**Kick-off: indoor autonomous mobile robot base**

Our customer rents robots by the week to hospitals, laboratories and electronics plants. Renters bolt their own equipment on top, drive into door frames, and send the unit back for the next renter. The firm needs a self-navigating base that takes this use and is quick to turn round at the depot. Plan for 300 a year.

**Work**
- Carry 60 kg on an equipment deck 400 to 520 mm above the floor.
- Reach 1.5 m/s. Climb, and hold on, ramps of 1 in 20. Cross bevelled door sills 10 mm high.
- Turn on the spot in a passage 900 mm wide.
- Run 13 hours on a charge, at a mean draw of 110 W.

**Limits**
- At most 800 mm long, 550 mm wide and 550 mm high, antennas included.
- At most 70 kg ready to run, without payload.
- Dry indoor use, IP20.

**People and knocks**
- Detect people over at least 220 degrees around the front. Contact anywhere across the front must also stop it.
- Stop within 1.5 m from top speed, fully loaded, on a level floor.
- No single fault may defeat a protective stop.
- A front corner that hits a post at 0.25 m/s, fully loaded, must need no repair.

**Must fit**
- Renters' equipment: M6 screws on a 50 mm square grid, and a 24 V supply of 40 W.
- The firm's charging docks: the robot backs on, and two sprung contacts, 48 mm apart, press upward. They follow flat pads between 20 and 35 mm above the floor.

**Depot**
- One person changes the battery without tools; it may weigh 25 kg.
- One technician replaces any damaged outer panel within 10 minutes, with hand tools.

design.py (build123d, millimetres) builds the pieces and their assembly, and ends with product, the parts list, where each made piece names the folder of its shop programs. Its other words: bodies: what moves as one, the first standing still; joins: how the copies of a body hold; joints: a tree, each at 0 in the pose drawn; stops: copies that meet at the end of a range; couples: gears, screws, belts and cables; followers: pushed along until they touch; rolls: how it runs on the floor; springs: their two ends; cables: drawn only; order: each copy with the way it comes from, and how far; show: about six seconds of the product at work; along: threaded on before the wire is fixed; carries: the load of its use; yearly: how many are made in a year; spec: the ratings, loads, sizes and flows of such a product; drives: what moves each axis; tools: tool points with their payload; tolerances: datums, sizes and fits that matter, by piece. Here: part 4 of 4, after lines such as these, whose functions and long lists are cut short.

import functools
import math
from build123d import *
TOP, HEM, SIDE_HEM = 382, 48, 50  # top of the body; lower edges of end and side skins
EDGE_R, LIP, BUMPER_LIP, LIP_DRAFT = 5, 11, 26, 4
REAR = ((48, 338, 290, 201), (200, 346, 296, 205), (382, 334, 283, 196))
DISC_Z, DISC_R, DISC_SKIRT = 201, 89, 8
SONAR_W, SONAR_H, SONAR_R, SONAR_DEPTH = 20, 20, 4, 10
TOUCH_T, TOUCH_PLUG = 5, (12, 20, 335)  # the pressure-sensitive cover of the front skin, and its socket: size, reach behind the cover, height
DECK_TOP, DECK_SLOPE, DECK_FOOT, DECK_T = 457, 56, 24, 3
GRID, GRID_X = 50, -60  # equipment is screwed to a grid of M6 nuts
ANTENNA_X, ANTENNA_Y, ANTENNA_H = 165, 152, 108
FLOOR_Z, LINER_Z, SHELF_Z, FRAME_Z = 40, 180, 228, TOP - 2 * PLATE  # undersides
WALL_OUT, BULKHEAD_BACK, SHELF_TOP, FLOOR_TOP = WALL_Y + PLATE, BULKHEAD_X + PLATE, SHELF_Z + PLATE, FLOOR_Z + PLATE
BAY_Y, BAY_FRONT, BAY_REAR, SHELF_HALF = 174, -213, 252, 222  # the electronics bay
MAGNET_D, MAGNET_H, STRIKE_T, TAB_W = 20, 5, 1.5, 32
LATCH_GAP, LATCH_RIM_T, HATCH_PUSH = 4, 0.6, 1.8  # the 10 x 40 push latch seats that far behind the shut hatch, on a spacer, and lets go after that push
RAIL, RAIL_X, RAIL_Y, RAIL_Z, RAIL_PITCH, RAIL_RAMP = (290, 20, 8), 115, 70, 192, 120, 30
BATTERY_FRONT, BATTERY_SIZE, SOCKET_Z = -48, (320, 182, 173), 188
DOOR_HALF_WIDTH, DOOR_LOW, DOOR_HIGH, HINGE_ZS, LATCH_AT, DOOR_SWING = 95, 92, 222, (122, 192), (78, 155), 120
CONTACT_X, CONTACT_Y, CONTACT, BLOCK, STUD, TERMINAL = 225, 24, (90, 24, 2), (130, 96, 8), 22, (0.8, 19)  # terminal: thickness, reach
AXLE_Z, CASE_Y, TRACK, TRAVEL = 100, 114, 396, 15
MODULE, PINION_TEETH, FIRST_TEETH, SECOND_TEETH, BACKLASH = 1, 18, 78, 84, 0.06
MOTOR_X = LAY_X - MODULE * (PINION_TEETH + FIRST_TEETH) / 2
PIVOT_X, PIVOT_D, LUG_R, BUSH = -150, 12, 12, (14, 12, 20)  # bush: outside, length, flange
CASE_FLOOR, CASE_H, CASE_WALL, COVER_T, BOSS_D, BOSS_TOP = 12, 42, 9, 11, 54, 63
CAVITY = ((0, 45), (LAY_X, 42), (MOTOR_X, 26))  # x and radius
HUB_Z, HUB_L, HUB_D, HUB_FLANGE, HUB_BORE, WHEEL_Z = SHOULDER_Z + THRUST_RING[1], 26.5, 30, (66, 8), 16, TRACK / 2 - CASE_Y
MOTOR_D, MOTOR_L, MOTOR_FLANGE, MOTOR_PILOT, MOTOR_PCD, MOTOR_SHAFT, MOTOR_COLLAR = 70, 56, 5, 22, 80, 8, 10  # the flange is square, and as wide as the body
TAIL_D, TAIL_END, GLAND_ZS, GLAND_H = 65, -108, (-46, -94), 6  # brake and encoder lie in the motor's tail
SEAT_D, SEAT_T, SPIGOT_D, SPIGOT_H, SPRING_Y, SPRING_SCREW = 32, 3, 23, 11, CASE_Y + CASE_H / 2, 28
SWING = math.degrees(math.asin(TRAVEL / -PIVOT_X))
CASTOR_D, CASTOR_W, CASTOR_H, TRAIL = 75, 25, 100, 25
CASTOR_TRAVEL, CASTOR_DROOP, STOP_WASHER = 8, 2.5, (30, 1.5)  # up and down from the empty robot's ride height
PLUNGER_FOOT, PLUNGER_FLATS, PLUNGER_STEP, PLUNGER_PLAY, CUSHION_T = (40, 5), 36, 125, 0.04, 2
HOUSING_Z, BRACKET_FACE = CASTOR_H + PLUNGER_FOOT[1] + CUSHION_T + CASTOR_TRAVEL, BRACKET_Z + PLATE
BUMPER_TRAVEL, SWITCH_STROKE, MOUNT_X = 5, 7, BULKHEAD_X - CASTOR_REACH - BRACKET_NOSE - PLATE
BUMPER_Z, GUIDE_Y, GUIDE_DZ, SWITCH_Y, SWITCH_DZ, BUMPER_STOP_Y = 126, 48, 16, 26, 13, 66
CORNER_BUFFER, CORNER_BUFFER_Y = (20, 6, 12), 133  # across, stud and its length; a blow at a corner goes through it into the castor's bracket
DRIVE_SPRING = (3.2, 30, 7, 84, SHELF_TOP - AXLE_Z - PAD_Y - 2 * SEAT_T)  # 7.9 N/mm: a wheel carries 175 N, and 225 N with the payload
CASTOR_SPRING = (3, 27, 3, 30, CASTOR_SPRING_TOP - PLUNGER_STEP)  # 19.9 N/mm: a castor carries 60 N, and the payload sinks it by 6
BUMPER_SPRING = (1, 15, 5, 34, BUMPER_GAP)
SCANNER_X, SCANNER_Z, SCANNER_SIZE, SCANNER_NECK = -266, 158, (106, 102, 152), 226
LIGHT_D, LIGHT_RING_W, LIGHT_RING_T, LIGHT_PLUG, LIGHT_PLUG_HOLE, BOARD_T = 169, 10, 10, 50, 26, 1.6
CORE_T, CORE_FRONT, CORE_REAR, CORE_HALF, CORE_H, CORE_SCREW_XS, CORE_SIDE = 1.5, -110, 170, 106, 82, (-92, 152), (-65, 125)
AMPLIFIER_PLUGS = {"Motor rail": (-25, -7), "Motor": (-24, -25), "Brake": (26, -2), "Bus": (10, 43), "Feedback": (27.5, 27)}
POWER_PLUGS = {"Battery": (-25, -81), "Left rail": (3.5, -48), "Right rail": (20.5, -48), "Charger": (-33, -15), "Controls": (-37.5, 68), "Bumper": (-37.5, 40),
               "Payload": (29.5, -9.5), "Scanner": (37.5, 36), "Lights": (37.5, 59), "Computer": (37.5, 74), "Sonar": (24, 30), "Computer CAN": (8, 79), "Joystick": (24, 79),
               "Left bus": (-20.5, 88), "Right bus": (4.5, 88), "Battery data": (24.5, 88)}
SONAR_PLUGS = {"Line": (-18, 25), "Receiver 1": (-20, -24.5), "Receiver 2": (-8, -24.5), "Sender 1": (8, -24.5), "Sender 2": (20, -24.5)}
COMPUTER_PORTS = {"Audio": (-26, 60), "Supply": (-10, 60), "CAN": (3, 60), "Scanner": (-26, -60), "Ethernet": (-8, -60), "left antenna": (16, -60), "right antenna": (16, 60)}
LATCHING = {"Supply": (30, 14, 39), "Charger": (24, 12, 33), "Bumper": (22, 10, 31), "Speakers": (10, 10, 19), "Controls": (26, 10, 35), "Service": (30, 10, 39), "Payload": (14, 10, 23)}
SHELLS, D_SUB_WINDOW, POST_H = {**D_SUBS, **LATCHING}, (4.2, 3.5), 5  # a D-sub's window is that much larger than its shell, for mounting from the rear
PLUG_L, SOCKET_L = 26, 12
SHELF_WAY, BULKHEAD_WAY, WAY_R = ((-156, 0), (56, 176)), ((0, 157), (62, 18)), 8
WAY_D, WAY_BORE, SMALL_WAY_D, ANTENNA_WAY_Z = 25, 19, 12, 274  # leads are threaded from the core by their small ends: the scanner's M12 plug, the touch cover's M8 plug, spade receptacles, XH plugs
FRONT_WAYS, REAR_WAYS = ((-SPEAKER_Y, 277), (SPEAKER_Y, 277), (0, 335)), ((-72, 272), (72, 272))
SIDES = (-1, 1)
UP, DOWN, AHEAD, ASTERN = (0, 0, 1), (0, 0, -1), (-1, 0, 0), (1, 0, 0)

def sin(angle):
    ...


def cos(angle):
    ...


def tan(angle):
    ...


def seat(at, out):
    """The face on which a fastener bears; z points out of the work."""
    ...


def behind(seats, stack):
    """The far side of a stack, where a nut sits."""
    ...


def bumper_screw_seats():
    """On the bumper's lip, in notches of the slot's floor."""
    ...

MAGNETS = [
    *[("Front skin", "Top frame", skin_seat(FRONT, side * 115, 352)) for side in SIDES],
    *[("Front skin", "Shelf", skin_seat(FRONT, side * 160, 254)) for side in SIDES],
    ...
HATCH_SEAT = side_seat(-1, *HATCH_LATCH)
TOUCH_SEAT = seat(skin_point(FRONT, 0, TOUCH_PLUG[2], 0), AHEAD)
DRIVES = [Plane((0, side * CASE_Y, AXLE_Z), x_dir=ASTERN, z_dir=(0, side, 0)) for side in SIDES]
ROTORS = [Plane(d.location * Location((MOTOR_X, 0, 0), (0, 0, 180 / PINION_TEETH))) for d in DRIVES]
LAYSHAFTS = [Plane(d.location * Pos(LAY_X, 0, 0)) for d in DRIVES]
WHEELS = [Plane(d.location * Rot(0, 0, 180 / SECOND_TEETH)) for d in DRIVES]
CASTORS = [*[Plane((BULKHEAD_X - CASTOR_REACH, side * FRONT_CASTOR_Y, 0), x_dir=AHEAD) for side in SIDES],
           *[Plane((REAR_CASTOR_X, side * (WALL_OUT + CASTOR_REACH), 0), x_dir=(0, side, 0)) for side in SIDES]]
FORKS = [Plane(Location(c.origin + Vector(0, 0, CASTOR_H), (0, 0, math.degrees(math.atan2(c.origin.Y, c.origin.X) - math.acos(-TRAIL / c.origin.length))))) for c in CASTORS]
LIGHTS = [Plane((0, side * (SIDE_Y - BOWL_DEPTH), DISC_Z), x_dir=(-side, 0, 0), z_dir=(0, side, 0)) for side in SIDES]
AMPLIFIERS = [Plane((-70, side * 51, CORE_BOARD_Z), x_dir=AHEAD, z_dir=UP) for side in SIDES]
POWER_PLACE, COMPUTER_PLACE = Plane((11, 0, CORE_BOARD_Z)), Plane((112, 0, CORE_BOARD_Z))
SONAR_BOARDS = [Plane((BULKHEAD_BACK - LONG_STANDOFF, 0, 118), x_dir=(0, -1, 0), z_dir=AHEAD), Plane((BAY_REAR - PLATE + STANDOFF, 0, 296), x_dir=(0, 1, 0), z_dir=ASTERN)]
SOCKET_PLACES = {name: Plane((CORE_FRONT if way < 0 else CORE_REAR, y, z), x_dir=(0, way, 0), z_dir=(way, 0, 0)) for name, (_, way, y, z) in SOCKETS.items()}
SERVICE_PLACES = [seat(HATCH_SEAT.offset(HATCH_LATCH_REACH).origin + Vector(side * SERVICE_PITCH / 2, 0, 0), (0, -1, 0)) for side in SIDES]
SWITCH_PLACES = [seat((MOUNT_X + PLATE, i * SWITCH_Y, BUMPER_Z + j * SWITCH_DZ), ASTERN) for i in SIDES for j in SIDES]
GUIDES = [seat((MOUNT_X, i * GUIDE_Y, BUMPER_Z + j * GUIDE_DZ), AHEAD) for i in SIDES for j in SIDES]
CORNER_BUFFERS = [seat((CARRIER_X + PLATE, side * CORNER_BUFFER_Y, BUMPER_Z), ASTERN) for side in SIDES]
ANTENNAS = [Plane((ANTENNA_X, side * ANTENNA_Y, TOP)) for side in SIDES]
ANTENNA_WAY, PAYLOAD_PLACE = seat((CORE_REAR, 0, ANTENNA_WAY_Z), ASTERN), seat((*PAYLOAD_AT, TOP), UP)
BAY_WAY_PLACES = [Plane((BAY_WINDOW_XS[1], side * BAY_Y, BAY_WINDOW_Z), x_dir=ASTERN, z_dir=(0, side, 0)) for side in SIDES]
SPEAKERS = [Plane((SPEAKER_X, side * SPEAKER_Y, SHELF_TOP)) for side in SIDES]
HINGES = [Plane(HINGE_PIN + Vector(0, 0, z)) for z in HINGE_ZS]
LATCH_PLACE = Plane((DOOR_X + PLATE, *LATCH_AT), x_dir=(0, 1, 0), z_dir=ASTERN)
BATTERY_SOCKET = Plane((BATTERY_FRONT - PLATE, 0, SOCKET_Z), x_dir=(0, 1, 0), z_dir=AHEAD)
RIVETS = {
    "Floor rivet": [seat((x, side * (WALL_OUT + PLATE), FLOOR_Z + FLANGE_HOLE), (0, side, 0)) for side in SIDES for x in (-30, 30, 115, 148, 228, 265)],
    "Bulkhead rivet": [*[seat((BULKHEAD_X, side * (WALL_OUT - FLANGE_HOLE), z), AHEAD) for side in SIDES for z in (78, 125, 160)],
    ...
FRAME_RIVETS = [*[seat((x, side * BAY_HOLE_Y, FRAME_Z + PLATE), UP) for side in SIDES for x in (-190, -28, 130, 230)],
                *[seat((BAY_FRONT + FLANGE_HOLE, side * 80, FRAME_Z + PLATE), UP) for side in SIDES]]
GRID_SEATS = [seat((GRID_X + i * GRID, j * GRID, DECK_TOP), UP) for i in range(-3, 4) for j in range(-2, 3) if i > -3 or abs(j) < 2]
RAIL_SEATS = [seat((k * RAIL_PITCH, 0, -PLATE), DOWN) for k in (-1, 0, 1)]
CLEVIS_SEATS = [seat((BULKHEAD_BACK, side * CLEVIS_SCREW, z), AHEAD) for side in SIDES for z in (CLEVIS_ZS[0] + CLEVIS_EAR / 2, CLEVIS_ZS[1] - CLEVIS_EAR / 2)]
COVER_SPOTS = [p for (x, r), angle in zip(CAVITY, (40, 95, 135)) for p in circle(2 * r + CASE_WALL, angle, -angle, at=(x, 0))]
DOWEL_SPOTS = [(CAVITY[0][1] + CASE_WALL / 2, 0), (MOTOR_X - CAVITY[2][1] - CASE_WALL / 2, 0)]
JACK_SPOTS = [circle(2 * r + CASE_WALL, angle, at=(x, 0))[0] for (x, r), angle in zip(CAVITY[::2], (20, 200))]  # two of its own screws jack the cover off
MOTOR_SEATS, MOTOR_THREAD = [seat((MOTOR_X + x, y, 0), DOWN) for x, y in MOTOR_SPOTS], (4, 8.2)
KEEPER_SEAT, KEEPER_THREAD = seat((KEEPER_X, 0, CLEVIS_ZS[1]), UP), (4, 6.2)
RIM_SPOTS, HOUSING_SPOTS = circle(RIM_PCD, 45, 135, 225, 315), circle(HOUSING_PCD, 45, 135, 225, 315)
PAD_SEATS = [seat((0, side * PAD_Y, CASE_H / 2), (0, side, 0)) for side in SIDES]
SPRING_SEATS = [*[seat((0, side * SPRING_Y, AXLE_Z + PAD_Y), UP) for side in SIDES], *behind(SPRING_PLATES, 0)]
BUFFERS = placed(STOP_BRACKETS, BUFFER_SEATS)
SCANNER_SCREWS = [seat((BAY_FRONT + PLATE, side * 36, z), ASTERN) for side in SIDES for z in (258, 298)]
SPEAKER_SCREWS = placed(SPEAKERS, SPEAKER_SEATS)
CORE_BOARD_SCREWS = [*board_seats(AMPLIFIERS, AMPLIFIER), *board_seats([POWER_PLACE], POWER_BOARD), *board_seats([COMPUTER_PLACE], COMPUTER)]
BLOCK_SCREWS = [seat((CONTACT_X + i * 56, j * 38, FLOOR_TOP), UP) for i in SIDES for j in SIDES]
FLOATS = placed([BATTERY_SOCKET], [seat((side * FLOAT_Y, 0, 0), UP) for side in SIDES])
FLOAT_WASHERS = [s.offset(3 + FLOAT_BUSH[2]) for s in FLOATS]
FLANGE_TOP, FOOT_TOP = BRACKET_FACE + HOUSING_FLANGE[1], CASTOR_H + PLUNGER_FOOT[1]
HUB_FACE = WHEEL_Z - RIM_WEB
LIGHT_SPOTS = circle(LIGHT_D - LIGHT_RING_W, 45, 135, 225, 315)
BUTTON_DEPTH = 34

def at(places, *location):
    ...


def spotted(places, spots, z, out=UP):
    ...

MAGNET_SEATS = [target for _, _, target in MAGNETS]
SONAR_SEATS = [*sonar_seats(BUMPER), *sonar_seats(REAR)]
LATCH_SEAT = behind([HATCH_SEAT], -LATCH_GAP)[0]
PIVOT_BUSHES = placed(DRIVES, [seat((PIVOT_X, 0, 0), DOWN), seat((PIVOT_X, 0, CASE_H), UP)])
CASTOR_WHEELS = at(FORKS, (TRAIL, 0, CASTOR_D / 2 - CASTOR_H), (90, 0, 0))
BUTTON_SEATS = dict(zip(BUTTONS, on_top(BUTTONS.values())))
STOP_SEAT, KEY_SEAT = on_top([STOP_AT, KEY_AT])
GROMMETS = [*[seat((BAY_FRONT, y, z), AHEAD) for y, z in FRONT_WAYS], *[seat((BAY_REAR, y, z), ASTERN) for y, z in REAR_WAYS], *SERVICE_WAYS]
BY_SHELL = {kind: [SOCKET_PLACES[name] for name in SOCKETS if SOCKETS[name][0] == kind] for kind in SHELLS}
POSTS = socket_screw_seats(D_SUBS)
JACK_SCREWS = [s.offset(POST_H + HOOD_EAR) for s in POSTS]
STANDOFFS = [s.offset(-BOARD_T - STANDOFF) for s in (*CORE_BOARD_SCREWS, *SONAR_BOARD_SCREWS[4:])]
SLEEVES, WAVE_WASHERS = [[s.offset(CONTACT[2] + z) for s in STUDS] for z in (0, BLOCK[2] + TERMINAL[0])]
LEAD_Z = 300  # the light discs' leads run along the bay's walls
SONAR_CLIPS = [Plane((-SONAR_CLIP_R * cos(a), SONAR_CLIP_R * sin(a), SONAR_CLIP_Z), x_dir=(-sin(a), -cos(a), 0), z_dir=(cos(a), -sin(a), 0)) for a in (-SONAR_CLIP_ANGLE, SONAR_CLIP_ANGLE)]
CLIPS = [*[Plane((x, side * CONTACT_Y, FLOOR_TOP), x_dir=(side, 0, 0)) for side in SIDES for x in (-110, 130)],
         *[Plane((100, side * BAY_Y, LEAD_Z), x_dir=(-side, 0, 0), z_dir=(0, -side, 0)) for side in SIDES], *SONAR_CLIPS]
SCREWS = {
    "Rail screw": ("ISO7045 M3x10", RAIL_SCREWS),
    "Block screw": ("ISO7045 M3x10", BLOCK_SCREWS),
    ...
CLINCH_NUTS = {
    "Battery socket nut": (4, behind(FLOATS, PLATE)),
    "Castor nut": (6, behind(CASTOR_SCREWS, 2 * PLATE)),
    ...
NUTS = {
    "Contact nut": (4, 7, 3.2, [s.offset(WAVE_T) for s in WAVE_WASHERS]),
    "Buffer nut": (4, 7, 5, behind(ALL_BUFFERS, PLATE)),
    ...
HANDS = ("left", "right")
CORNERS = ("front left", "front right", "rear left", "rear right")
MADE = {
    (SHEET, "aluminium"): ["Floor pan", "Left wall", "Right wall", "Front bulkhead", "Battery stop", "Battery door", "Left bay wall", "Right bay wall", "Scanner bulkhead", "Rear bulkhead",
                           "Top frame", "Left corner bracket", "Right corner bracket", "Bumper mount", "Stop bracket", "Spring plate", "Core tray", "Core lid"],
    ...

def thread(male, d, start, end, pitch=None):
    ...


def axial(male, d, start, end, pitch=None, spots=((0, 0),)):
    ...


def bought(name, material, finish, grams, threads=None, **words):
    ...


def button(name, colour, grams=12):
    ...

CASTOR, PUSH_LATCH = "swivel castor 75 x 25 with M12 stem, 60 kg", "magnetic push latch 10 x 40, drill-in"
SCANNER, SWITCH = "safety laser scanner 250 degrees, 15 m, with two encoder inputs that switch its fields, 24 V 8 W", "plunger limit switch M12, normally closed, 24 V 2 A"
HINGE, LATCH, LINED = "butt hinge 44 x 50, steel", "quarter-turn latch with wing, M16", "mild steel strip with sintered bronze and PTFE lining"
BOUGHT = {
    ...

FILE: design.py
    "Shaft seal": bought("rotary shaft seal 20 x 35 x 7, type A, nbr", "rubber NBR", "black rubber", 10),
    "Tyre": bought("foam-filled tyre 200 x 50, non-marking", "rubber", "#a9abad rubber", 750),
    "Pivot bush": bought("flanged composite bush 12 x 14 x 12, flange 20", LINED, "tin-plated steel", 4.9),
    "Rubber buffer": bought("rubber buffer 15 x 15 with M4 stud", "rubber", "black rubber", 6, axial(True, 4, 0, -10)),
    "Corner buffer": bought("rubber buffer 20 x 15 with M6 stud", "rubber", "black rubber", 13, axial(True, CORNER_BUFFER[1], 0, -CORNER_BUFFER[2])),
    "Lower castor bush": bought("wrapped composite bush 30 x 34 x 10", LINED, "tin-plated steel", 15),
    "Upper castor bush": bought("flanged composite bush 20 x 23 x 11.5, flange 30", LINED, "tin-plated steel", 12),
    "Castor cushion": bought("self-adhesive rubber washer 30 x 40 x 2", "rubber NBR", "black rubber", 1.4),
    "Castor head": bought(CASTOR, "mild steel S235", "zinc steel", 69, axial(True, 12, 0, 20)),
    "Castor fork": bought(CASTOR, "mild steel S235", "zinc steel", 118), "Castor wheel": bought(CASTOR, "PA6", "#3c3d40 plastic", 101),
    "Shoulder screw": bought("shoulder screw 8 x 25, M6, ISO 7379, 12.9", "alloy steel 12.9", "blackened steel", 17, axial(True, 6, 0, -11)),
    "Bumper switch": bought(SWITCH, "PA6", "black plastic", 24, axial(True, 12, 0, -14, 1)), "Switch plunger": bought(SWITCH, "stainless steel 304", "stainless steel", 6),
    "Battery": bought("LiFePO4 battery 24 V 60 Ah with protection, thermistor and 60 A fuse", "ABS", "dark grey plastic", 19000),
    "Battery socket": bought("floating blind-mate battery socket 75 A, keyed, with data pins", "PA6", "black plastic", 45),
    "Hinge fixed leaf": bought(HINGE, "mild steel S235", "zinc steel", 22), "Hinge moving leaf": bought(HINGE, "mild steel S235", "zinc steel", 14),
    "Door latch": bought(LATCH, "zinc", "chrome", 12, axial(True, 16, 0, -7, 1)), "Latch wing": bought(LATCH, "zinc", "chrome", 11), "Latch cam": bought(LATCH, "mild steel S235", "zinc steel", 8),
    "Computer": bought("single-board computer 3.5 inch, dual core 1.8 GHz, 12 V 20 W, with CAN port, Wi-Fi, audio and heat sink", "FR4", "dark green plastic", 380),
    "Scanner": bought(SCANNER, "aluminium", "#1b1b1d paint", 1050, [thread(False, 5, (SCANNER_SIZE[0] / 2, *tuple(s.origin)[1:]), (SCANNER_SIZE[0] / 2 - 9.5, *tuple(s.origin)[1:])) for s in SCANNER_SCREWS]),
    "Scanner window": bought(SCANNER, "PC", "#0b0b0d plastic", 150),
    "Touch cover": bought("pressure-sensitive cover 5 thick, formed to the front skin, with two normally closed channels, 24 V, and M8 socket", "rubber", "#b01c22 rubber", 300),
    "Sonar": bought("ultrasonic sonar transducer 40 kHz, 16 mm, in a square rubber mount", "rubber", "black rubber", 7),
    "Speaker": bought("speaker 50 mm, 8 ohm 5 W", "mild steel S235", "black paint", 110),
    "Antenna": bought("Wi-Fi whip antenna 108 mm on an RP-SMA bulkhead socket", "brass", "black plastic", 14, axial(True, 6.35, 0, -12, 0.7)),
    "Emergency stop button": button("emergency stop button 16 mm, latching, two normally closed contacts, 24 V 3 A", "red", 26),
    "On button": button("push button 16 mm, green, two contacts, 24 V 1 A", "green"), "Off button": button("push button 16 mm, red, with guard, 24 V 1 A", "red"),
    "Brake release button": button("push button 16 mm, amber, 24 V 1 A", "#e2951c"), "Call button": button("push button 16 mm, white, 24 V 1 A", "white"),
    "Key switch": bought("key switch 19 mm, 24 V 1 A", "zinc", "chrome", 35, axial(True, 19, 0, -14, 1)),
    "Ethernet socket": bought("RJ45 panel socket M20", "PA6", "black plastic", 14, axial(True, 20, 0, -14, 1)),
    "Joystick socket": bought("circular panel socket M20, 8 poles", "PA6", "black plastic", 14, axial(True, 20, 0, -14, 1)),
    "Payload socket": bought("circular panel socket M20, 5 poles, 24 V 5 A", "PA6", "black plastic", 14, axial(True, 20, 0, -14, 1)),
    "Pot magnet": bought("neodymium pot magnet 20 x 5, 80 N", "steel", "nickel", 12),
    "Latch spacer": bought("spacer sleeve 10.2 x 15 x 5, aluminium", "aluminium", "aluminium", 1.3),
    "Push latch": bought(PUSH_LATCH, "ABS", "grey plastic", 4), "Push latch plunger": bought(PUSH_LATCH, "ABS", "grey plastic", 1),
}
# The threads that the shop taps
TAPS = {
    "Gear case": [*axial(False, 4, CASE_H, CASE_H - 11, spots=COVER_SPOTS), *[thread(False, 4, s.origin, s.offset(-8).origin) for s in PAD_SEATS],
                  *[thread(False, 4, s.origin, s.offset(-MOTOR_THREAD[1]).origin) for s in MOTOR_SEATS]],
    "Gear cover": axial(False, 4, CASE_H, CASE_H + COVER_T, spots=JACK_SPOTS),
    "Pivot clevis": [*[thread(False, 5, s.origin, s.offset(-11).origin) for s in CLEVIS_SEATS], thread(False, 4, KEEPER_SEAT.origin, KEEPER_SEAT.offset(-KEEPER_THREAD[1]).origin)],
    "Wheel hub": axial(False, 6, HUB_FACE, HUB_FACE - HUB_FLANGE[1], spots=RIM_SPOTS),
    "Castor housing": axial(False, 5, BRACKET_FACE, FLANGE_TOP, spots=HOUSING_SPOTS),
    "Shelf": axial(False, 3, SHELF_TOP, SHELF_Z, spots=[(s.origin.X, s.origin.Y) for s in SPEAKER_SCREWS]),
    "Light ring": axial(False, 3, 0, LIGHT_RING_T, spots=LIGHT_SPOTS),
    "Battery rail": axial(False, 3, 0, RAIL[2], spots=[(s.origin.X, 0) for s in RAIL_SEATS]),
    "Contact block": axial(False, 3, 0, -BLOCK[2], spots=[(s.origin.X - CONTACT_X, s.origin.Y) for s in BLOCK_SCREWS]),
}


def some(piece, *numbers):
    return [f"{piece}-{n + 1}" for n in numbers]


def share(k, count, *pieces):
    """The copies that belong to the k-th of several like assemblies, which has count of each piece."""
    return [name for piece in pieces for name in some(piece, *range(k * count, (k + 1) * count))]


def magnets_of(skin=None, holder=None):
    return [k for k, magnet in enumerate(MAGNETS) if skin == magnet[0] or holder == magnet[1]]


def strikes(skin):
    return some("Magnet strike", *magnets_of(skin=skin))


IN_CORE = len(CORE_BOARD_SCREWS)
RETAINER = ("Retaining washer", "Retaining screw, thread lock")
BODIES = {"frame": ["Floor pan-1"]}
for k, hand in enumerate(HANDS):
    BODIES[f"{hand} arm"] = [*share(k, 1, "Gear case", "Gear cover", "Motor", "Case bearing outer ring", "Cover bearing outer ring", "Shaft seal", "Spring seat", "Seat screw"),
                             *share(k, 2, "Cover dowel", "Pivot bush", "Layshaft bearing outer ring"), *share(k, 4, "Motor screw, thread lock"), *share(k, 6, "Cover screw")]
    BODIES[f"{hand} rotor"] = share(k, 1, "Motor rotor", "Motor pinion")
    BODIES[f"{hand} layshaft"] = [*share(k, 1, "Layshaft", "First gear", "First key"), *share(k, 2, "Layshaft bearing inner ring")]
    BODIES[f"{hand} wheel"] = [*share(k, 1, "Output shaft", "Second gear", "Second key", "Case bearing inner ring", "Cover bearing inner ring", "Thrust ring", "Wheel hub", "Hub key", "Tyre", *RETAINER),
                               *share(k, 2, "Rim half"), *share(k, 4, "Rim screw, thread lock")]
for k, corner in enumerate(CORNERS):
    BODIES[f"{corner} plunger"] = share(k, 1, "Castor plunger", "Castor cushion", "Castor head", "Stop washer", "Stop screw, thread lock")
    BODIES[f"{corner} fork"], BODIES[f"{corner} castor wheel"] = some("Castor fork", k), some("Castor wheel", k)
    BODIES[f"switch plunger {k + 1}"] = some("Switch plunger", k)
BODIES["bumper"] = ["Bumper carrier-1", "Bumper skin-1", *share(0, 2, "Bumper screw", "Bumper washer", "Bumper nut", "Bumper packer", "Bumper strip", "Corner buffer", "Corner buffer nut"),
                    *share(0, 4, "Shoulder screw", "Guide nut", "Sonar"), *some("Cable clip", 6, 7), *strikes("Bumper skin"), *some("Pot magnet", *magnets_of(holder="Bumper carrier"))]
BODIES["battery door"] = ["Battery door-1", "Door latch-1", "Panel nut-6", *share(0, 2, "Hinge moving leaf"), *share(1, 4, "Hinge rivet"), *share(2, 2, "Rubber buffer", "Buffer nut"),
                          *some("Pot magnet", *magnets_of(holder="Battery door"))]
BODIES["latch"], BODIES["battery"] = ["Latch wing-1", "Latch cam-1"], ["Battery-1"]
HATCH_STRIKE = f"Magnet strike-{len(MAGNETS) + 1}"
BODIES["door skin"], BODIES["hatch"] = ["Door skin-1", *strikes("Door skin")], ["Hatch-1", HATCH_STRIKE]
BODIES["latch plunger"] = ["Push latch plunger-1"]


def joined(kind, pieces, others):
    return [[a, b, kind] for a, b in zip(pieces, others * len(pieces) if len(others) == 1 else others)]


JOINS = [
    *[join for k, hand in enumerate(("Left", "Right")) for join in (
        *joined("press", share(k, 2, "Pivot bush", "Cover dowel"), some("Gear case", k)),
        *joined("press", [*share(k, 2, "Layshaft bearing inner ring"), *some("First gear", k)], some("Layshaft", k)),
        *joined("press", share(k, 1, "Case bearing inner ring", "Cover bearing inner ring", "Second gear"), some("Output shaft", k)),
        *joined("glue", some("Motor pinion", k), some("Motor rotor", k)),
        *joined("press", share(k, 1, "Shaft seal", "Seat nut"), share(k, 1, "Gear cover", "Spring plate")),
        *joined("press", share(k, 2, "Contact stud"), some("Charge contact", k)),
        *joined("press", some("Tyre", k, k), share(k, 2, "Rim half")),
        *joined("glue", share(k, 1, "Bumper strip", "Disc cover"), share(k, 1, "Bumper packer", "Light ring")),
        *joined("glue", share(k, 1, "Front strip", "Bumper packer", "Band strip", "Corner strip"), ["Front skin-1", "Bumper skin-1", "Rear band-1", f"{hand} corner skin-1"]),
        *joined("press", [*share(k, 2, "Core nut", "Spring plate nut"), *some("Beam nut", k), *share(k + 2, 4, "Castor nut")], [f"{hand} wall-1"]),
        *joined("press", share(k, 4, "Deck nut"), [f"{hand} bay wall-1"]),
        *joined("press", share(k, 2, "Bracket nut"), some("Castor bracket", k)))],
    *joined("press", share(0, 4, "Lower castor bush", "Upper castor bush"), 2 * share(0, 4, "Castor housing")),
    *joined("glue", share(0, 4, "Castor cushion"), share(0, 4, "Castor plunger")),
    *joined("press", share(0, 8, "Castor nut"), ["Front bulkhead-1"]), *joined("press", share(0, len(GRID_SEATS), "Grid nut"), ["Deck-1"]),
    *joined("press", share(0, 4, "Bumper guide"), ["Bumper mount-1"]),
    *joined("press", share(0, 2, "Bumper nut"), ["Bumper carrier-1"]),
    *joined("press", share(0, 2, "Battery socket nut"), ["Battery stop-1"]),
    *joined("press", share(0, 6, "Top nut"), ["Top frame-1"]), *joined("glue", ["Latch spacer-1", "Push latch-1"], ["Top frame-1"]),
    *joined("press", share(0, len(STANDOFFS), "Standoff"), ["Core tray-1"] * IN_CORE + ["Rear bulkhead-1"] * 4), *joined("press", share(0, 4, "Long standoff"), ["Front bulkhead-1"]),
    *[[f"{kind} plug-1", f"{kind} core socket-1", "snap"] for kind in LATCHING],
    *joined("snap", share(0, 7, "Grommet"), ["Scanner bulkhead-1"] * 3 + ["Rear bulkhead-1"] * 2 + ["Left bay wall-1"] * 2),
    *joined("snap", ["Small grommet-1", "Shelf edge trim-1", "Bulkhead edge trim-1"], ["Core tray-1", "Shelf-1", "Front bulkhead-1"]),
    *joined("snap", share(0, 2, "Bay edge trim"), ["Left bay wall-1", "Right bay wall-1"]),
    *joined("glue", share(0, 8, "Cable clip"), ["Floor pan-1"] * 4 + ["Left bay wall-1", "Right bay wall-1"] + ["Bumper skin-1"] * 2),
    *joined("glue", share(0, 8, "Sonar"), ["Bumper skin-1"] * 4 + ["Rear band-1"] * 4),
    *joined("glue", ["Touch cover-1"], ["Front skin-1"]),
    *[[f"Magnet strike-{k + 1}", f"{skin}-1", "glue"] for k, (skin, _, _) in enumerate(MAGNETS)], [HATCH_STRIKE, "Hatch-1", "glue"],
    *[[f"Pot magnet-{k + 1}", f"{holder}-1", "glue"] for k, (_, holder, _) in enumerate(MAGNETS)],
    *[[f"Pot magnet-{k + 1}", f"Magnet strike-{k + 1}", "magnet"] for k, (skin, _, _) in enumerate(MAGNETS) if skin != "Door skin"],
]


def listed(vector):
    return [round(v, 4) + 0 for v in vector]


def joint(name, kind, on, moves, origin, axis, limits=None, **words):
    return {"name": name, "type": kind, "on": on, "moves": moves, "at": listed(origin), "axis": listed(axis), **({"range": limits} if limits else {}), **words}


def stop(name, where, *between):
    return {"joint": name, "at": where, "between": list(between)}


def spring(copy, place, sizes, lower, upper):
    return {"copy": copy, "from": [lower, listed(place.origin)], "to": [upper, listed(place.offset(sizes[4]).origin)]}


ACROSS = (0, -1, 0)  # the wheels' positive turn drives it forward
JOINTS, STOPS, COUPLES, SPRINGS = [], [], [], []
for k, hand in enumerate(HANDS):
    JOINTS += [joint(f"{hand} suspension", "hinge", "frame", f"{hand} arm", at(DRIVES, (PIVOT_X, 0, CASE_H / 2))[k].origin, ACROSS, [-SWING, SWING]),
               joint(f"{hand} wheel", "hinge", f"{hand} arm", f"{hand} wheel", WHEELS[k].offset(WHEEL_Z).origin, ACROSS),
               joint(f"{hand} layshaft", "hinge", f"{hand} arm", f"{hand} layshaft", LAYSHAFTS[k].offset(CASE_H / 2).origin, ACROSS),
               joint(f"{hand} rotor", "hinge", f"{hand} arm", f"{hand} rotor", ROTORS[k].origin, ACROSS)]
    STOPS += [stop(f"{hand} suspension", math.copysign(SWING, BUFFERS[n].origin.Z - AXLE_Z), f"Gear case-{k + 1}", f"Rubber buffer-{n + 1}") for n in (2 * k, 2 * k + 1)]
    COUPLES += [{"follows": f"{hand} layshaft", "drive": f"{hand} wheel", "ratio": -SECOND_TEETH / PINION_TEETH, "between": share(k, 1, "Layshaft", "Second gear")},
                {"follows": f"{hand} rotor", "drive": f"{hand} layshaft", "ratio": -FIRST_TEETH / PINION_TEETH, "between": share(k, 1, "Motor pinion", "First gear")}]
    SPRINGS += [spring(f"Drive spring-{k + 1}", SPRING_SEATS[k].offset(SEAT_T), DRIVE_SPRING, f"{hand} arm", "frame")]
for k, corner in enumerate(CORNERS):
    JOINTS += [joint(f"{corner} springing", "slide", "frame", f"{corner} plunger", FORKS[k].origin, UP, [-CASTOR_DROOP, CASTOR_TRAVEL]),
               joint(f"{corner} swivel", "hinge", f"{corner} plunger", f"{corner} fork", FORKS[k].origin, UP),
               joint(f"{corner} roll", "hinge", f"{corner} fork", f"{corner} castor wheel", CASTOR_WHEELS[k].origin, CASTOR_WHEELS[k].z_dir),
               joint(f"switch {k + 1}", "slide", "frame", f"switch plunger {k + 1}", SWITCH_PLACES[k].origin, ASTERN, [0, SWITCH_STROKE])]
    STOPS += [stop(f"{corner} springing", -CASTOR_DROOP, *share(k, 1, "Stop washer", "Castor housing")), stop(f"{corner} springing", CASTOR_TRAVEL, *share(k, 1, "Castor cushion", "Castor housing"))]
    SPRINGS += [spring(f"Castor spring-{k + 1}", FORKS[k].offset(PLUNGER_STEP - CASTOR_H), CASTOR_SPRING, f"{corner} plunger", "frame"),
                spring(f"Bumper spring-{k + 1}", GUIDES[k], BUMPER_SPRING, "frame", "bumper")]
JOINTS += [joint("bumper", "slide", "frame", "bumper", (MOUNT_X, 0, BUMPER_Z), ASTERN, [0, BUMPER_TRAVEL]),  # struck at a corner it rocks, and works that side's two switches
           joint("hatch", "slide", "frame", "hatch", HATCH_SEAT.origin, (0, -cos(LIP_DRAFT), -sin(LIP_DRAFT)), [-HATCH_PUSH, 60], loose=True),  # its lip rides on the ledge
           joint("latch plunger", "slide", "frame", "latch plunger", LATCH_SEAT.origin, HATCH_SEAT.z_dir, [0, LATCH_GAP - STRIKE_T - LATCH_RIM_T]),
           joint("door skin", "slide", "frame", "door skin", (REAR[1][1], 0, REAR[1][0]), ASTERN, [0, 450], loose=True),
           joint("latch", "hinge", "battery door", "latch", LATCH_PLACE.origin, AHEAD, [0, 90], holds_by=["Latch wing-1", "Door latch-1"]),
           joint("battery door", "hinge", "frame", "battery door", HINGES[0].origin, DOWN, [0, DOOR_SWING], after={"latch": 90}, holds_by="hand"),
           joint("battery", "slide", "frame", "battery", (BATTERY_FRONT, 0, SOCKET_Z), ASTERN, [0, 400], comes_out=True, after={"latch": 90, "battery door": DOOR_SWING})]
STOPS += [stop("bumper", 0, "Shoulder screw-1", "Bumper guide-1"), stop("bumper", BUMPER_TRAVEL, "Bumper carrier-1", "Rubber buffer-7"), stop("battery", 0, "Battery-1", "Battery stop-1")]


def put(names, way=None, travel=60):
    return {"put": [names] if isinstance(names, str) else names, **({"from": listed(way), "travel": travel} if way else {})}


def fit(piece, seats, numbers=None, travel=25, back=1):
    """Steps that put copies onto their seats, those of one direction together."""
    ways = {}
    for n in range(len(seats)) if numbers is None else numbers:
        ways.setdefault(tuple(listed(seats[n].z_dir * back)), []).append(n)
    return [put(some(piece, *group), way, travel) for way, group in ways.items()]


def fasten(piece, k=0, count=None):
    """Screws, nuts or rivets: all of a piece, or the k-th set of count."""
    seats = RIVETS[piece] if piece in RIVETS else {**SCREWS, **CLINCH_NUTS, **NUTS}[piece][-1]
    return fit(piece, seats, count and range(k * count, (k + 1) * count), 45 if piece in SCREWS or piece in NUTS else 20)


def bench(name, first, *steps):
    """What is built aside, on its first piece."""
    return {"group": name, "steps": [put(first), *steps]}


def fit_magnets(holder):
    return fit("Pot magnet", MAGNET_SEATS, magnets_of(holder=holder), 10, -1)


def fit_strikes(skin):
    return fit("Magnet strike", MAGNET_SEATS, magnets_of(skin=skin), 10)


def drive_steps(k):
    """Each bearing is pressed on by its inner ring. Then both shafts slide into the case in mesh, and the cover slides over them."""
    hand, out, one = HANDS[k], DRIVES[k].z_dir, lambda *pieces: share(k, 1, *pieces)
    bearing = lambda name, n: some(f"{name} bearing inner ring", n) + some(f"{name} bearing outer ring", n)
    return [
        bench(f"{hand} motor", one("Motor", "Motor rotor"), put(one("Motor pinion"), out, 20)),
        bench(f"{hand} layshaft", one("Layshaft"), put(one("First key"), LAYSHAFTS[k].x_dir, 15), put(one("First gear"), -out, 30),
              put(bearing("Layshaft", 2 * k), -out, 15), put(bearing("Layshaft", 2 * k + 1), out, 15)),
        bench(f"{hand} output", one("Output shaft"), put(one("Second key"), WHEELS[k].x_dir, 15), put(one("Second gear"), -out, 45), put(bearing("Case", k), -out, 15), put(bearing("Cover", k), out)),
        bench(f"{hand} gears", f"@{hand} output", put(f"@{hand} layshaft", AHEAD, 50)),
        bench(f"{hand} cover", one("Gear cover"), put(one("Shaft seal"), out, 15)),
        bench(f"{hand} rim", one("Tyre"), put(some("Rim half", 2 * k), -out, 30), put(some("Rim half", 2 * k + 1), out, 30), put(one("Wheel hub"), -out, 45), *fasten("Rim screw, thread lock", k, 4)),
        bench(f"{hand} drive", one("Gear case"), *fit("Pivot bush", PIVOT_BUSHES, (2 * k, 2 * k + 1)), put(share(k, 2, "Cover dowel"), out, 15),
              put(f"@{hand} gears", out), put(f"@{hand} cover", out), *fasten("Cover screw", k, 6), put(f"@{hand} motor", -out, 40), *fasten("Motor screw, thread lock", k, 4),
              put(one("Spring seat"), UP, 15), *fasten("Seat screw", k, 1), put(one("Pivot clevis"), AHEAD, 40), put(one("Pivot pin"), out, 70), *fasten("Keeper screw, thread lock", k, 1),
              put(one("Thrust ring"), out, 35), put(one("Hub key"), WHEELS[k].x_dir, 15), put(f"@{hand} rim", out), put(one(RETAINER[0]), out, 30), *fasten(RETAINER[1], k, 1)),
        put(f"@{hand} drive", out, 260), *fasten("Clevis screw, thread lock", k, 4)]


def wall_steps(k):
    hand, out = HANDS[k], DRIVES[k].z_dir
    return [bench(f"{hand} wall", f"{hand.title()} wall-1", *fasten("Core nut", k, 2), *fasten("Spring plate nut", k, 2), *fasten("Beam nut", k, 1), *fasten("Castor nut", k + 2, 4),
                  put(some("Battery rail", k + 2), -out, 15), *fasten("Rail screw", k + 2, 3), put(some("Stop bracket", k), out), *fasten("Stop bracket rivet", k, 2),
                  *fit("Rubber buffer", BUFFERS, (2 * k, 2 * k + 1), 12), *fasten("Buffer nut", k, 2)),
            put(f"@{hand} wall", UP, 200)]


def castor_steps(k):
    """The castor's stem goes into its plunger with thread lock."""
    name, one = f"{CORNERS[k]} castor", lambda *pieces: share(k, 1, *pieces)
    return [bench(f"{name} unit", one("Castor head", "Castor fork", "Castor wheel")),
            bench(f"{name} plunger", one("Castor plunger"), put(one("Castor cushion"), UP, 65)),
            bench(f"{name} housing", one("Castor housing"), put(one("Upper castor bush"), DOWN, 55), put(one("Lower castor bush"), DOWN, 15)),
            bench(name, one("Castor bracket"), *(fasten("Bracket nut", k, 2) if k < 2 else []), put(f"@{name} housing", UP), *fasten("Housing screw, thread lock", k, 4),
                  put(one("Castor spring"), DOWN, 45), put(f"@{name} plunger", DOWN, 70), put(one("Stop washer"), UP, 20), put(one("Stop screw, thread lock"), UP, 45),
                  put(f"@{name} unit", DOWN, 30)),
            put(f"@{name}", CASTORS[k].x_dir, 130), *fasten("Castor screw, thread lock", k, 4)]


def skin_steps(skin, way, *steps):
    return [bench(skin.lower(), f"{skin}-1", *steps, *fit_strikes(skin)), put(f"@{skin.lower()}", way, 160)]


def fit_strips(strip, numbers=(0, 1)):
    return [put(some(strip, k), (0, -SIDES[k], 0), 10) for k in numbers]


def board_steps(boards, way, standoffs, first):
    return [put(standoffs, -Vector(way), 20), put(boards, way, 90), put(some("Board screw", *range(first, first + len(standoffs))), way, 90)]


ORDER = [
    put("Floor pan-1"), put(share(0, 2, "Battery rail"), UP), *fasten("Rail screw", 0, 6),
    *[bench(f"{hand} contact", some("Charge contact", k), put(share(k, 2, "Contact stud"), DOWN, 20)) for k, hand in enumerate(HANDS)],
    bench("contacts", "Contact block-1", *[put(f"@{hand} contact", DOWN, 20) for hand in HANDS], *fit("Contact sleeve", SLEEVES), put(share(0, 2, "Ring terminal", "Contact washer"), UP, 10),
          *fit("Spring washer", WAVE_WASHERS), *fasten("Contact nut")),
    put("@contacts", DOWN, 20), *fasten("Block screw"), *fit("Cable clip", CLIPS, range(4)),
    *wall_steps(0), *wall_steps(1), *fasten("Floor rivet"),
    bench("bulkhead", "Front bulkhead-1", *fasten("Castor nut", 0, 8), put("Bulkhead edge trim-1", AHEAD, 10), *fit_magnets("Front bulkhead")), put("@bulkhead", AHEAD), *fasten("Bulkhead rivet"),
    put("Pivot beam-1", AHEAD), *fasten("Beam screw, thread lock"), *board_steps("Sonar board-1", AHEAD, share(0, 4, "Long standoff"), IN_CORE),
    bench("battery stop", "Battery stop-1", *fasten("Battery socket nut"), put("Battery socket-1", AHEAD, 30), *fit("Float bush", FLOATS), *fit("Float washer", FLOAT_WASHERS), *fasten("Battery socket screw")),
    put("@battery stop", UP, 90), *fasten("Battery stop rivet"),
    *drive_steps(0), *drive_steps(1), *[step for k in range(4) for step in castor_steps(k)],
    *[step for k, name in enumerate(("Left corner bracket", "Right corner bracket")) for step in (bench(name.lower(), f"{name}-1", *fit_magnets(name)), put(f"@{name.lower()}", DRIVES[k].z_dir, 140))],
    *fasten("Corner bracket rivet"),
    bench("carrier", "Bumper carrier-1", *fasten("Bumper nut"), *fit("Corner buffer", CORNER_BUFFERS), *fasten("Corner buffer nut"), *fit_magnets("Bumper carrier")),
    bench("bumper", "Bumper mount-1", put(share(0, 4, "Bumper guide"), ASTERN, 15), *[put(share(k, 1, "Bumper switch", "Switch plunger"), ASTERN, 35) for k in range(4)], *fasten("Switch nut"),
          put(share(3, 2, "Rubber buffer"), AHEAD, 15), *fasten("Buffer nut", 3, 2),
          put(share(0, 4, "Bumper spring"), AHEAD, 30), put("@carrier", AHEAD), put(share(0, 4, "Shoulder screw"), ASTERN), *fasten("Guide nut")),
    put("@bumper", AHEAD), *fasten("Mount screw, thread lock"),
    *[bench(f"{hand} bay wall", f"{hand.title()} bay wall-1", *fasten("Deck nut", k, 4), *fit("Cable clip", CLIPS, [k + 4]), *fit("Bay edge trim", BAY_WAY_PLACES, [k], 10)) for k, hand in enumerate(HANDS)],
    bench("rear bulkhead", "Rear bulkhead-1", *board_steps("Sonar board-2", ASTERN, some("Standoff", *range(IN_CORE, IN_CORE + 4)), IN_CORE + 4)),
    bench("slot", "Slot wall-1", put("Slot floor-1", DOWN, 20), *fasten("Slot floor rivet")),
    bench("bay", "Shelf-1", *fit_magnets("Shelf"), put("Shelf edge trim-1", UP, 10), put(["Scanner bulkhead-1"], UP, 100), put("@rear bulkhead", UP, 100), put("@left bay wall", UP, 160), put("@right bay wall", UP, 160),
          *fasten("Bay floor rivet"), *fasten("Bay corner rivet"), put("@slot", DOWN), *fasten("Slot wall rivet"), *fit("Grommet", GROMMETS, travel=10)),
    put("@bay", UP, 200), *fasten("Shelf rivet"), put(share(0, 2, "Drive spring"), UP, 90),
    *[step for k, hand in enumerate(HANDS) for step in (
        bench(f"{hand} spring plate", some("Spring plate", k), *fasten("Seat nut", k, 1), put(some("Spring seat", k + 2), DOWN, 15), *fasten("Seat screw", k + 2, 1)), put(f"@{hand} spring plate", UP, 170))],
    *fasten("Spring plate screw, thread lock"),
    put(["Scanner-1", "Scanner window-1"], UP, 230), *fasten("Scanner screw, thread lock"), put(share(0, 2, "Speaker"), UP, 150), *fasten("Speaker screw"),
    bench("core", "Core tray-1", put("Small grommet-1", ASTERN, 10),
          *board_steps([*share(0, 2, "Amplifier board"), "Power board-1", "Computer-1"], UP, share(0, IN_CORE, "Standoff"), 0),
          *[{"put": step["put"], "path": [[12 * v for v in step["from"]], [0, 0, 60]]} for kind in reversed(SHELLS) for step in fit(f"{kind} core socket", BY_SHELL[kind], back=-1)],
          *fasten("Socket screw"), *fit("Jack post", POSTS, travel=10)),
    put("@core", UP, 160), put("Core lid-1", UP, 160), *fasten("Core screw"),

    *[step for kind, places in BY_SHELL.items() for step in fit(f"{kind} plug", places, travel=12)], *fit("Jack screw", JACK_SCREWS, travel=10),
    bench("top frame", "Top frame-1", *fasten("Top nut"), *fit_magnets("Top frame"), put(["Ethernet socket-1", "Joystick socket-1"], (0, -1, 0), 35), *fasten("Service nut", 0, 2)),
    put("@top frame", UP), *fit("Frame rivet", FRAME_RIVETS), put("Latch spacer-1", (0, -1, 0), 15), put(["Push latch-1", "Push latch plunger-1"], (0, -1, 0), 50),
    bench("top", "Top plate-1", put("Payload socket-1", UP, 35), *fasten("Service nut", 2, 1), put("Control panel-1", UP, 10),
          put(["Emergency stop button-1", "On button-1", "Off button-1", "Brake release button-1", "Call button-1", "Key switch-1", *share(0, 2, "Antenna")], UP, 45),
          *fasten("Panel nut", 0, 5), *fasten("Key switch nut"), *fasten("Antenna nut")),
    put("@top", UP), *fasten("Top screw"), bench("deck", "Deck-1", *fasten("Grid nut")), put("@deck", UP, 120), *fasten("Deck screw"), put("Battery-1", ASTERN, 400),
    bench("door", "Battery door-1", *fit_magnets("Battery door"), *[put(share(k, 1, "Hinge fixed leaf", "Hinge moving leaf"), ASTERN, 15) for k in range(2)], put(share(1, 4, "Hinge rivet"), ASTERN, 20),
          put(share(2, 2, "Rubber buffer"), AHEAD, 15), *fasten("Buffer nut", 2, 2), put(["Door latch-1", "Latch wing-1"], ASTERN, 20), *fasten("Panel nut", 5, 1), put("Latch cam-1", AHEAD, 10)),
    {"put": ["@door"], "path": [[0, -5.5, 0], [60, 0, 0]]}, put(share(0, 4, "Hinge rivet"), ASTERN, 20),
    *skin_steps("Bumper skin", AHEAD, *fit_strips("Bumper packer"), *fit_strips("Bumper strip"), *fit("Sonar", SONAR_SEATS, range(4)), *fit("Cable clip", CLIPS, (6, 7))),
    *fit("Bumper washer", bumper_screw_seats()), *fasten("Bumper screw"),
    *skin_steps("Front skin", AHEAD, *fit_strips("Front strip"), put("Touch cover-1", AHEAD, 30)), *skin_steps("Rear band", ASTERN, *fit_strips("Band strip"), *fit("Sonar", SONAR_SEATS, range(4, 8))),
    *[step for k, hand in enumerate(HANDS) for step in skin_steps(f"{hand.title()} corner skin", ASTERN, *fit_strips("Corner strip", [k]))],
    *[step for k, hand in enumerate(HANDS) for step in skin_steps(f"{hand.title()} side skin", LIGHTS[k].z_dir, *[put(some(piece, k), LIGHTS[k].z_dir, 30) for piece in ("Light board", "Light ring")],
                                                                  *fasten("Light screw", k, 4), put(some("Disc cover", k), LIGHTS[k].z_dir, 30))],
    bench("hatch", "Hatch-1", put(HATCH_STRIKE, HATCH_SEAT.z_dir, 10)), put("@hatch", (0, -1, 0)), *skin_steps("Door skin", ASTERN),
]

# ---- Cables
def out(place, length, dy=0, dz=0):
    """The first two corners of a cable that leaves a seat."""
    return [place.offset(s).origin + Vector(0, dy, dz) for s in (0, length)]


def into(*words):
    return out(*words)[::-1]


def cable(d, *corners, body="frame", bends=1, colour="black"):
    """It runs from corner to corner, in bends of over three diameters; its last bends and its end lie on body."""
    points = [Vector(c) for c in corners]
    ways = [(b - a).normalized() for a, b in zip(points, points[1:])]
    through = [(points[0], ways[0])]
    for corner, before, after in zip(points[1:], ways, ways[1:]):
        reach = max(3.3 * d * tan(before.get_angle(after) / 2), 2)
        through += [(corner - before * reach, before), (corner + after * reach, after)]
    through.append((points[-1], ways[-1]))
    return {"d": d, "finish": f"{colour} rubber", "through": [[body if k >= len(through) - 1 - 2 * bends else "frame", listed(p), listed(way)] for k, (p, way) in enumerate(through)]}


def headers(place, plugs, z=BOARD_T):
    return dict(zip(plugs, spotted([place], plugs.values(), z)))


OUTER = {name: place.offset(PLUG_L) for name, place in SOCKET_PLACES.items()}
INNER = {name: behind([place], SOCKET_L)[0] for name, place in SOCKET_PLACES.items()}
POWER, PORTS = headers(POWER_PLACE, POWER_PLUGS), headers(COMPUTER_PLACE, COMPUTER_PORTS, BOARD_T + 13)
FRONT_SONAR, REAR_SONAR = [headers(place, SONAR_PLUGS) for place in SONAR_BOARDS]
SONAR_BACKS, SONAR_ORDER = behind(SONAR_SEATS, SONAR_DEPTH), ("Receiver 2", "Sender 2", "Receiver 1", "Sender 1")  # each cluster is one pair, sender beside receiver
BATTERY_LEADS = ((5, -4.5, "black"), (3, 0, "grey"), (5, 4.5, "red"))  # size, place across, colour
SPEAKER_RUNS = {"left": [(-190, 45, 277), (-190, *FRONT_WAYS[0])], "right": [(-195, *FRONT_WAYS[1])]}
LIGHT_RUNS = {"left": [], "right": [(216, -66, 268), (216, -46, 256), (216, 100, 256)]}
ON_FLOOR, STUD_X, BULKHEAD_WAY_Z = FLOOR_TOP + 2.4, CONTACT_X - STUD - TERMINAL[1], BULKHEAD_WAY[0][1]
LOOP_Z = SHELF_TOP + CORE_H + 8  # loops above the core let the top plate be lifted and its leads unplugged

# Inside the core
CABLES = [
    *[cable(d, *out(INNER["battery"], 20, dy - 1, 2), *into(POWER["Battery"], 24 - dy, 0.8 * dy), colour=colour) for d, dy, colour in BATTERY_LEADS[::2]],
    cable(3, *out(INNER["battery"], 20, 8.5), (19, -50, 303), *into(POWER["Battery data"], 60), colour="grey"),
    cable(6, *out(INNER["charger"], 20, 7), *into(POWER["Charger"], 28), colour="red"),
    cable(4, *out(INNER["bumper"], 20, 5), *into(POWER["Bumper"], 28), colour="grey"),
    cable(3, *out(INNER["bumper"], 20, -5), (5, 18, 268), *into(POWER["Sonar"], 24, -2), colour="grey"),
    cable(3, *out(INNER["speakers"], 20, -2), (-50, 66, 278), (-24, 80, 278), (30, 70, 278), *into(PORTS["Audio"], 20)),
    cable(4, *out(INNER["scanner"], 20, 5), *into(POWER["Scanner"], 52), colour="yellow"),
    cable(4, *out(INNER["scanner"], 20, -5), *into(PORTS["Scanner"], 32), colour="blue"),
    cable(4, *out(POWER["Computer"], 42), *into(PORTS["Supply"], 29), colour="red"),
    cable(3, *out(POWER["Computer CAN"], 50), *into(PORTS["CAN"], 37), colour="grey"),
    cable(4, *out(INNER["payload"], 14), (110, 20, 271), *into(POWER["Payload"], 26), colour="red"),
    cable(4, *out(INNER["lights"], 20), (70, 20, 300), *into(POWER["Lights"], 57), colour="grey"),
    cable(3, *out(INNER["sonar"], 20), (120, 38, 280), *into(POWER["Sonar"], 32, 2), colour="grey"),
    cable(5, *out(INNER["controls"], 20), (80, 44, 288), (20, 56, 286), *into(POWER["Controls"], 44), colour="grey"),
    cable(3, *out(INNER["service"], 20, 5), (130, 84, 306), *into(POWER["Joystick"], 63), colour="grey"),
    cable(4, *out(INNER["service"], 15, -5), *into(PORTS["Ethernet"], 28), colour="blue"),
]
for k, (hand, side) in enumerate(zip(HANDS, SIDES)):
    socket, amplifier, arm = f"{hand} motor", headers(AMPLIFIERS[k], AMPLIFIER_PLUGS), f"{hand} arm"
    gland, encoder, brake = [seat((MOTOR_X, side * (CASE_Y + z), AXLE_Z + d / 2 + GLAND_H), UP) for z, d in ((GLAND_ZS[0], MOTOR_D), (GLAND_ZS[1] - 2, TAIL_D), (GLAND_ZS[1] + 2.5, TAIL_D))]
    CABLES += [
        cable(6, *out(POWER[f"{hand.title()} rail"], 22 + 15 * k), *into(amplifier["Motor rail"], 22 + 21 * k), colour="red"),
        cable(4, *out(POWER[f"{hand.title()} bus"], 64 - 7 * k), *into(amplifier["Bus"], 64 - 7 * k), colour="grey"),
        cable(6, *out(INNER[socket], 15, 7), *into(amplifier["Motor"], 51), colour="orange"),
        cable(3, *out(INNER[socket], 20, -8 * k, -3 + 3 * k), amplifier["Brake"].origin + Vector(20, 0, 18), *into(amplifier["Brake"], 15)),
        cable(3, *out(INNER[socket], 30, -7 + 4 * k), amplifier["Feedback"].origin + Vector(30, -6 + 12 * k, 14), *into(amplifier["Feedback"], 14), colour="grey"),
        # Down through the shelf to the swinging drive, and under the battery to the charge contact
        cable(7, *out(OUTER[socket], 41, side * 4), (-177, side * 74, 190), *into(gland, 40), body=arm, colour="orange"),
        cable(4, *out(OUTER[socket], 41, -side * 3), (-177, side * 66, 202), *into(encoder, 35), body=arm, colour="grey"),
        cable(3, *out(OUTER[socket], 41, -side * 6.6), (-177, side * 61, 186), *into(brake, 28), body=arm),
        cable(4.5, *out(OUTER["charger"], 16, side * 3), (-152, side * 3 - 23, 150), (-152, side * CONTACT_Y, 80), (-152, side * CONTACT_Y, ON_FLOOR), (STUD_X, side * CONTACT_Y, ON_FLOOR), colour=("black", "red")[k]),
        # Speaker, light disc with a loop that lets its skin come off, service socket and antenna
        cable(3, *out(OUTER["speakers"], 20 + 6 * k, side * 4), *SPEAKER_RUNS[hand], *into(SPEAKERS[k].offset(30), 16)),
        cable(4, *out(OUTER["lights"], 20, side * 3), *LIGHT_RUNS[hand], (196, side * 140, 290), (160, side * (BAY_Y - 3), LEAD_Z), (50, side * (BAY_Y - 3), LEAD_Z),
              (20, side * 195, LEAD_Z), (-110, side * 195, LEAD_Z), (-110, side * 213, DISC_Z + LIGHT_PLUG),
              *into(seat(LIGHTS[k].origin + Vector(0, 0, LIGHT_PLUG), -LIGHTS[k].z_dir), 20), colour="grey"),
        cable(5, *out(OUTER["service"], 26 + 8 * k, side * 3.5), (228 + 8 * k, -50, 306 + 6 * k), (200 + 14 * k, -108, 320 + 8 * k), *into(behind(SERVICE_PLACES, 26)[k], 48), colour=("blue", "grey")[k]),
        cable(2.5, *out(PORTS[f"{hand} antenna"], 18), (146, side * 2, ANTENNA_WAY_Z), (186, side * 2, ANTENNA_WAY_Z), (186, side * 2, LOOP_Z), (60, side * 2, LOOP_Z),
              (60, side * ANTENNA_Y, LOOP_Z), *into(behind(ANTENNAS, 12)[k], TOP - 12 - LOOP_Z)),
    ]
# Battery, payload, scanner, sonar boards, bumper switches, sonar units and controls
CABLES += [
    *[cable(d, *out(OUTER["battery"], 24, dy), (-160, 1.3 * dy - 69, 206 + dy), *into(BATTERY_SOCKET.offset(24), 30 + dy, 2.5 * dy), colour=colour) for d, dy, colour in BATTERY_LEADS],
    cable(4, *out(OUTER["payload"], 26), (222, 48, LOOP_Z), *into(behind([PAYLOAD_PLACE], 26)[0], TOP - 26 - LOOP_Z), colour="red"),
    cable(6, *out(OUTER["scanner"], 12), (-195, *FRONT_WAYS[2]), *into(seat((SCANNER_X + 20, 0, SCANNER_Z + SCANNER_SIZE[2]), UP), 25), colour="yellow"),
    # The touch cover shares the scanner's plug; a loop lets the front skin come off
    cable(3, *out(OUTER["scanner"], 12, 6), *[(x, y, TOUCH_PLUG[2]) for x, y in ((-195, 6), (-226, 6), (-226, 70), (-290, 70), (-290, 0))], TOUCH_SEAT.offset(-TOUCH_PLUG[1]).origin),
    cable(3, *out(OUTER["bumper"], 14, 0, -4), (-150, 26, BULKHEAD_WAY_Z), (-208, 26, BULKHEAD_WAY_Z + 2), *into(FRONT_SONAR["Line"], 22), colour="grey"),
    cable(3, *out(OUTER["sonar"], 12), (234, *REAR_WAYS[1]), (276, *REAR_WAYS[1]), (276, 50, 318), (284, 10, 321), *into(REAR_SONAR["Line"], 22), colour="grey"),
    *[cable(3, *out(OUTER["bumper"], 24, 4 * k - 6, 2), (-160, 6 * k - 6, BULKHEAD_WAY_Z), (-192, 6 * k - 9, BULKHEAD_WAY_Z), *into(place.offset(24), 14)) for k, place in enumerate(SWITCH_PLACES)],
    *[cable(2.5, *out(FRONT_SONAR[name], 30), FRONT_SONAR[name].origin + Vector(-80, 0, -10 - abs(back.origin.Y) / 7), *into(back, 12), body="bumper") for name, back in zip(SONAR_ORDER[::2], SONAR_BACKS[:4:2])],
    *[cable(2.5, *out(FRONT_SONAR[name], 30), *[clip.from_local_coords((side * x, 0, 2.5)) for x in (14, -8)], *into(back, 10), body="bumper", bends=3)
      for name, back, clip, side in zip(SONAR_ORDER[1::2], SONAR_BACKS[1:4:2], SONAR_CLIPS, SIDES)],
    *[cable(2.5, *out(REAR_SONAR[name], 36 - abs(back.origin.Y) / 5), *into(back, 14)) for name, back in zip(SONAR_ORDER, SONAR_BACKS[:3:-1])],
    *[cable(3, *out(OUTER["controls"], 14, y - 24), (210, y, LOOP_Z), (80, y, LOOP_Z), (80, y, LOOP_Z + 24), (110 + 2 * min(y - 16.5, 6), y, LOOP_Z + 24), (156, back.origin.Y, LOOP_Z + 18), *into(back, 12))
      for y, back in zip((16.5 + 3 * k for k in range(6)), sorted(behind([STOP_SEAT, KEY_SEAT, *BUTTON_SEATS.values()], BUTTON_DEPTH), key=lambda s: s.origin.Y))],
]

TRAILING = {f"{corner} swivel": (180 - math.degrees(math.atan2(fork.x_dir.Y, fork.x_dir.X))) % 360 - 180 for corner, fork in zip(CORNERS, FORKS)}


def driven(distance):
    return {"roll": distance, **{f"{corner} roll": math.degrees(2 * distance / CASTOR_D) for corner in CORNERS}}


def sprung(part):
    return {**{f"{hand} suspension": part * SWING for hand in HANDS}, **{f"{corner} springing": part * CASTOR_TRAVEL for corner in CORNERS}}


product = {
    "name": "Indoor autonomous mobile robot base",
    "yearly": 300,
    "pieces": {**{name: {"folder": name.lower().replace(" ", "_"), "material": material, "finish": finish, **({"threads": TAPS[name]} if name in TAPS else {})}
                  for (material, finish), names in MADE.items() for name in names}, **BOUGHT},
    "bodies": BODIES,
    "joins": JOINS,
    "joints": JOINTS,
    "stops": STOPS,
    "couples": COUPLES,
    "followers": [{"joint": f"switch {k + 1}", "between": [f"Switch plunger-{k + 1}", "Bumper carrier-1"], "toward": -1} for k in range(4)]
    + [{"joint": "latch plunger", "between": ["Push latch plunger-1", HATCH_STRIKE], "toward": -1}],
    "springs": SPRINGS,
    "drives": [{"joint": f"{hand} wheel", "by": share(k, 1, "Motor", "Motor rotor"), "rated": 10, "peak": 24, "speed": 1030, "brake": True} for k, hand in enumerate(HANDS)],
    "tools": [{"on": "Deck-1", "at": [GRID_X, 0, DECK_TOP], "payload_kg": 60}],
    "rolls": {"along": list(AHEAD), "wheels": [[f"{hand} wheel", f"Tyre-{k + 1}"] for k, hand in enumerate(HANDS)]},
    "carries": [{"on": ["Deck-1"], "newtons": 590}],
    # Battery, 24 V 60 Ah with a 60 A fuse, feeds the power board through sockets of 75 A; the dock charges it at 16 A through two contacts, a 20 A fuse and a relay.
    # Motor rail, 24 V, 2 x 25 A peak: through a soft-starting MOSFET switch, whose body diodes always take braking current back, and a 30 A fuse to each wheel's amplifier.
    #   Each amplifier drives its motor (12 A rated, 25 A peak, orange, a 40 A contact a phase) and its brake (0.25 A, black), and reads Hall sensors and encoder (grey).
    # Stop circuit, two channels: stop button (latched until On is pressed), bumper switches, touch cover, scanner and controller each drop two force-guided relays, which are read back.
    #   Their contacts, in series, alone feed brakes and gate drivers (24 V 0.6 A, in the bus cables) and hold the motor rail on. The release button feeds the brakes only.
    #   The encoders' tracks go on through the bus cables to the scanner, which picks its protective field by speed.
    #   To back off an obstacle, each channel has a relay of its own that bridges the bumper and the touch cover: for under 4 s, once for each hit, and only until a wheel turns forward.
    # Standby rail, 24 V 7.5 A: the 12 V converter and the switch of the system rail. Both are off with the robot, and the On button wakes them.
    # Keep rail, 24 V 0.2 A, through diodes from the system rail or the dock: the power board's controller and the charge relay, so that a pack that has cut off is charged.
    # System rail, 24 V 5 A: scanner (yellow), stop circuit, release button, joystick (behind a 0.2 A resettable fuse), the amplifiers' logic on the CAN bus (grey).
    #   The payload's socket (red) has two poles, each behind a self-resetting limiter: 2 A, and 1 A that the stop circuit cuts. The payload makes its own lower rails
    # 12 V 3 A, off with the robot: computer (red), which is on the CAN bus (grey), drives speakers and antennas and has the Ethernet lines (blue); light and sonar boards (grey).
    # 5 V and 3.3 V, on each board: controllers, gyroscope, encoders, LEDs, and the power board's inputs for buttons and key (black).
    "cables": CABLES,
    "tolerances": {name: {"general": "ISO 2768-mK", "datums": [[0, CAVITY[0][1] + 4, CASE_H], [0, 0, CASE_H + way * depth]],
                          "features": [{"at": [x, y, CASE_H + way * 4], "size": "H7", "position": 0.03} for x, y in DOWEL_SPOTS]}
                   for name, way, depth in (("Gear case", -1, CASE_H - CASE_FLOOR + 4), ("Gear cover", 1, 4))},
    "order": ORDER,
    "show": [{"light": True, "seconds": 0.4}, {"move": {**TRAILING, **driven(60)}, "seconds": 0.9}, {"move": driven(350), "seconds": 1.1},
             {"move": {**sprung(1), **driven(450)}, "seconds": 0.5}, {"move": {**sprung(0), **driven(550)}, "seconds": 0.5}, {"move": driven(800), "seconds": 1.1},
             {"move": {"bumper": BUMPER_TRAVEL, **driven(800 + BUMPER_TRAVEL)}, "seconds": 0.4}, {"move": {"bumper": 0, **driven(600)}, "seconds": 1.2}],
    "spec": {"size": [696, 496, TOP + ANTENNA_H], "grams": 61000, "volts": 24, "watts": 110, "ip": 20, "run_hours": 13},
}
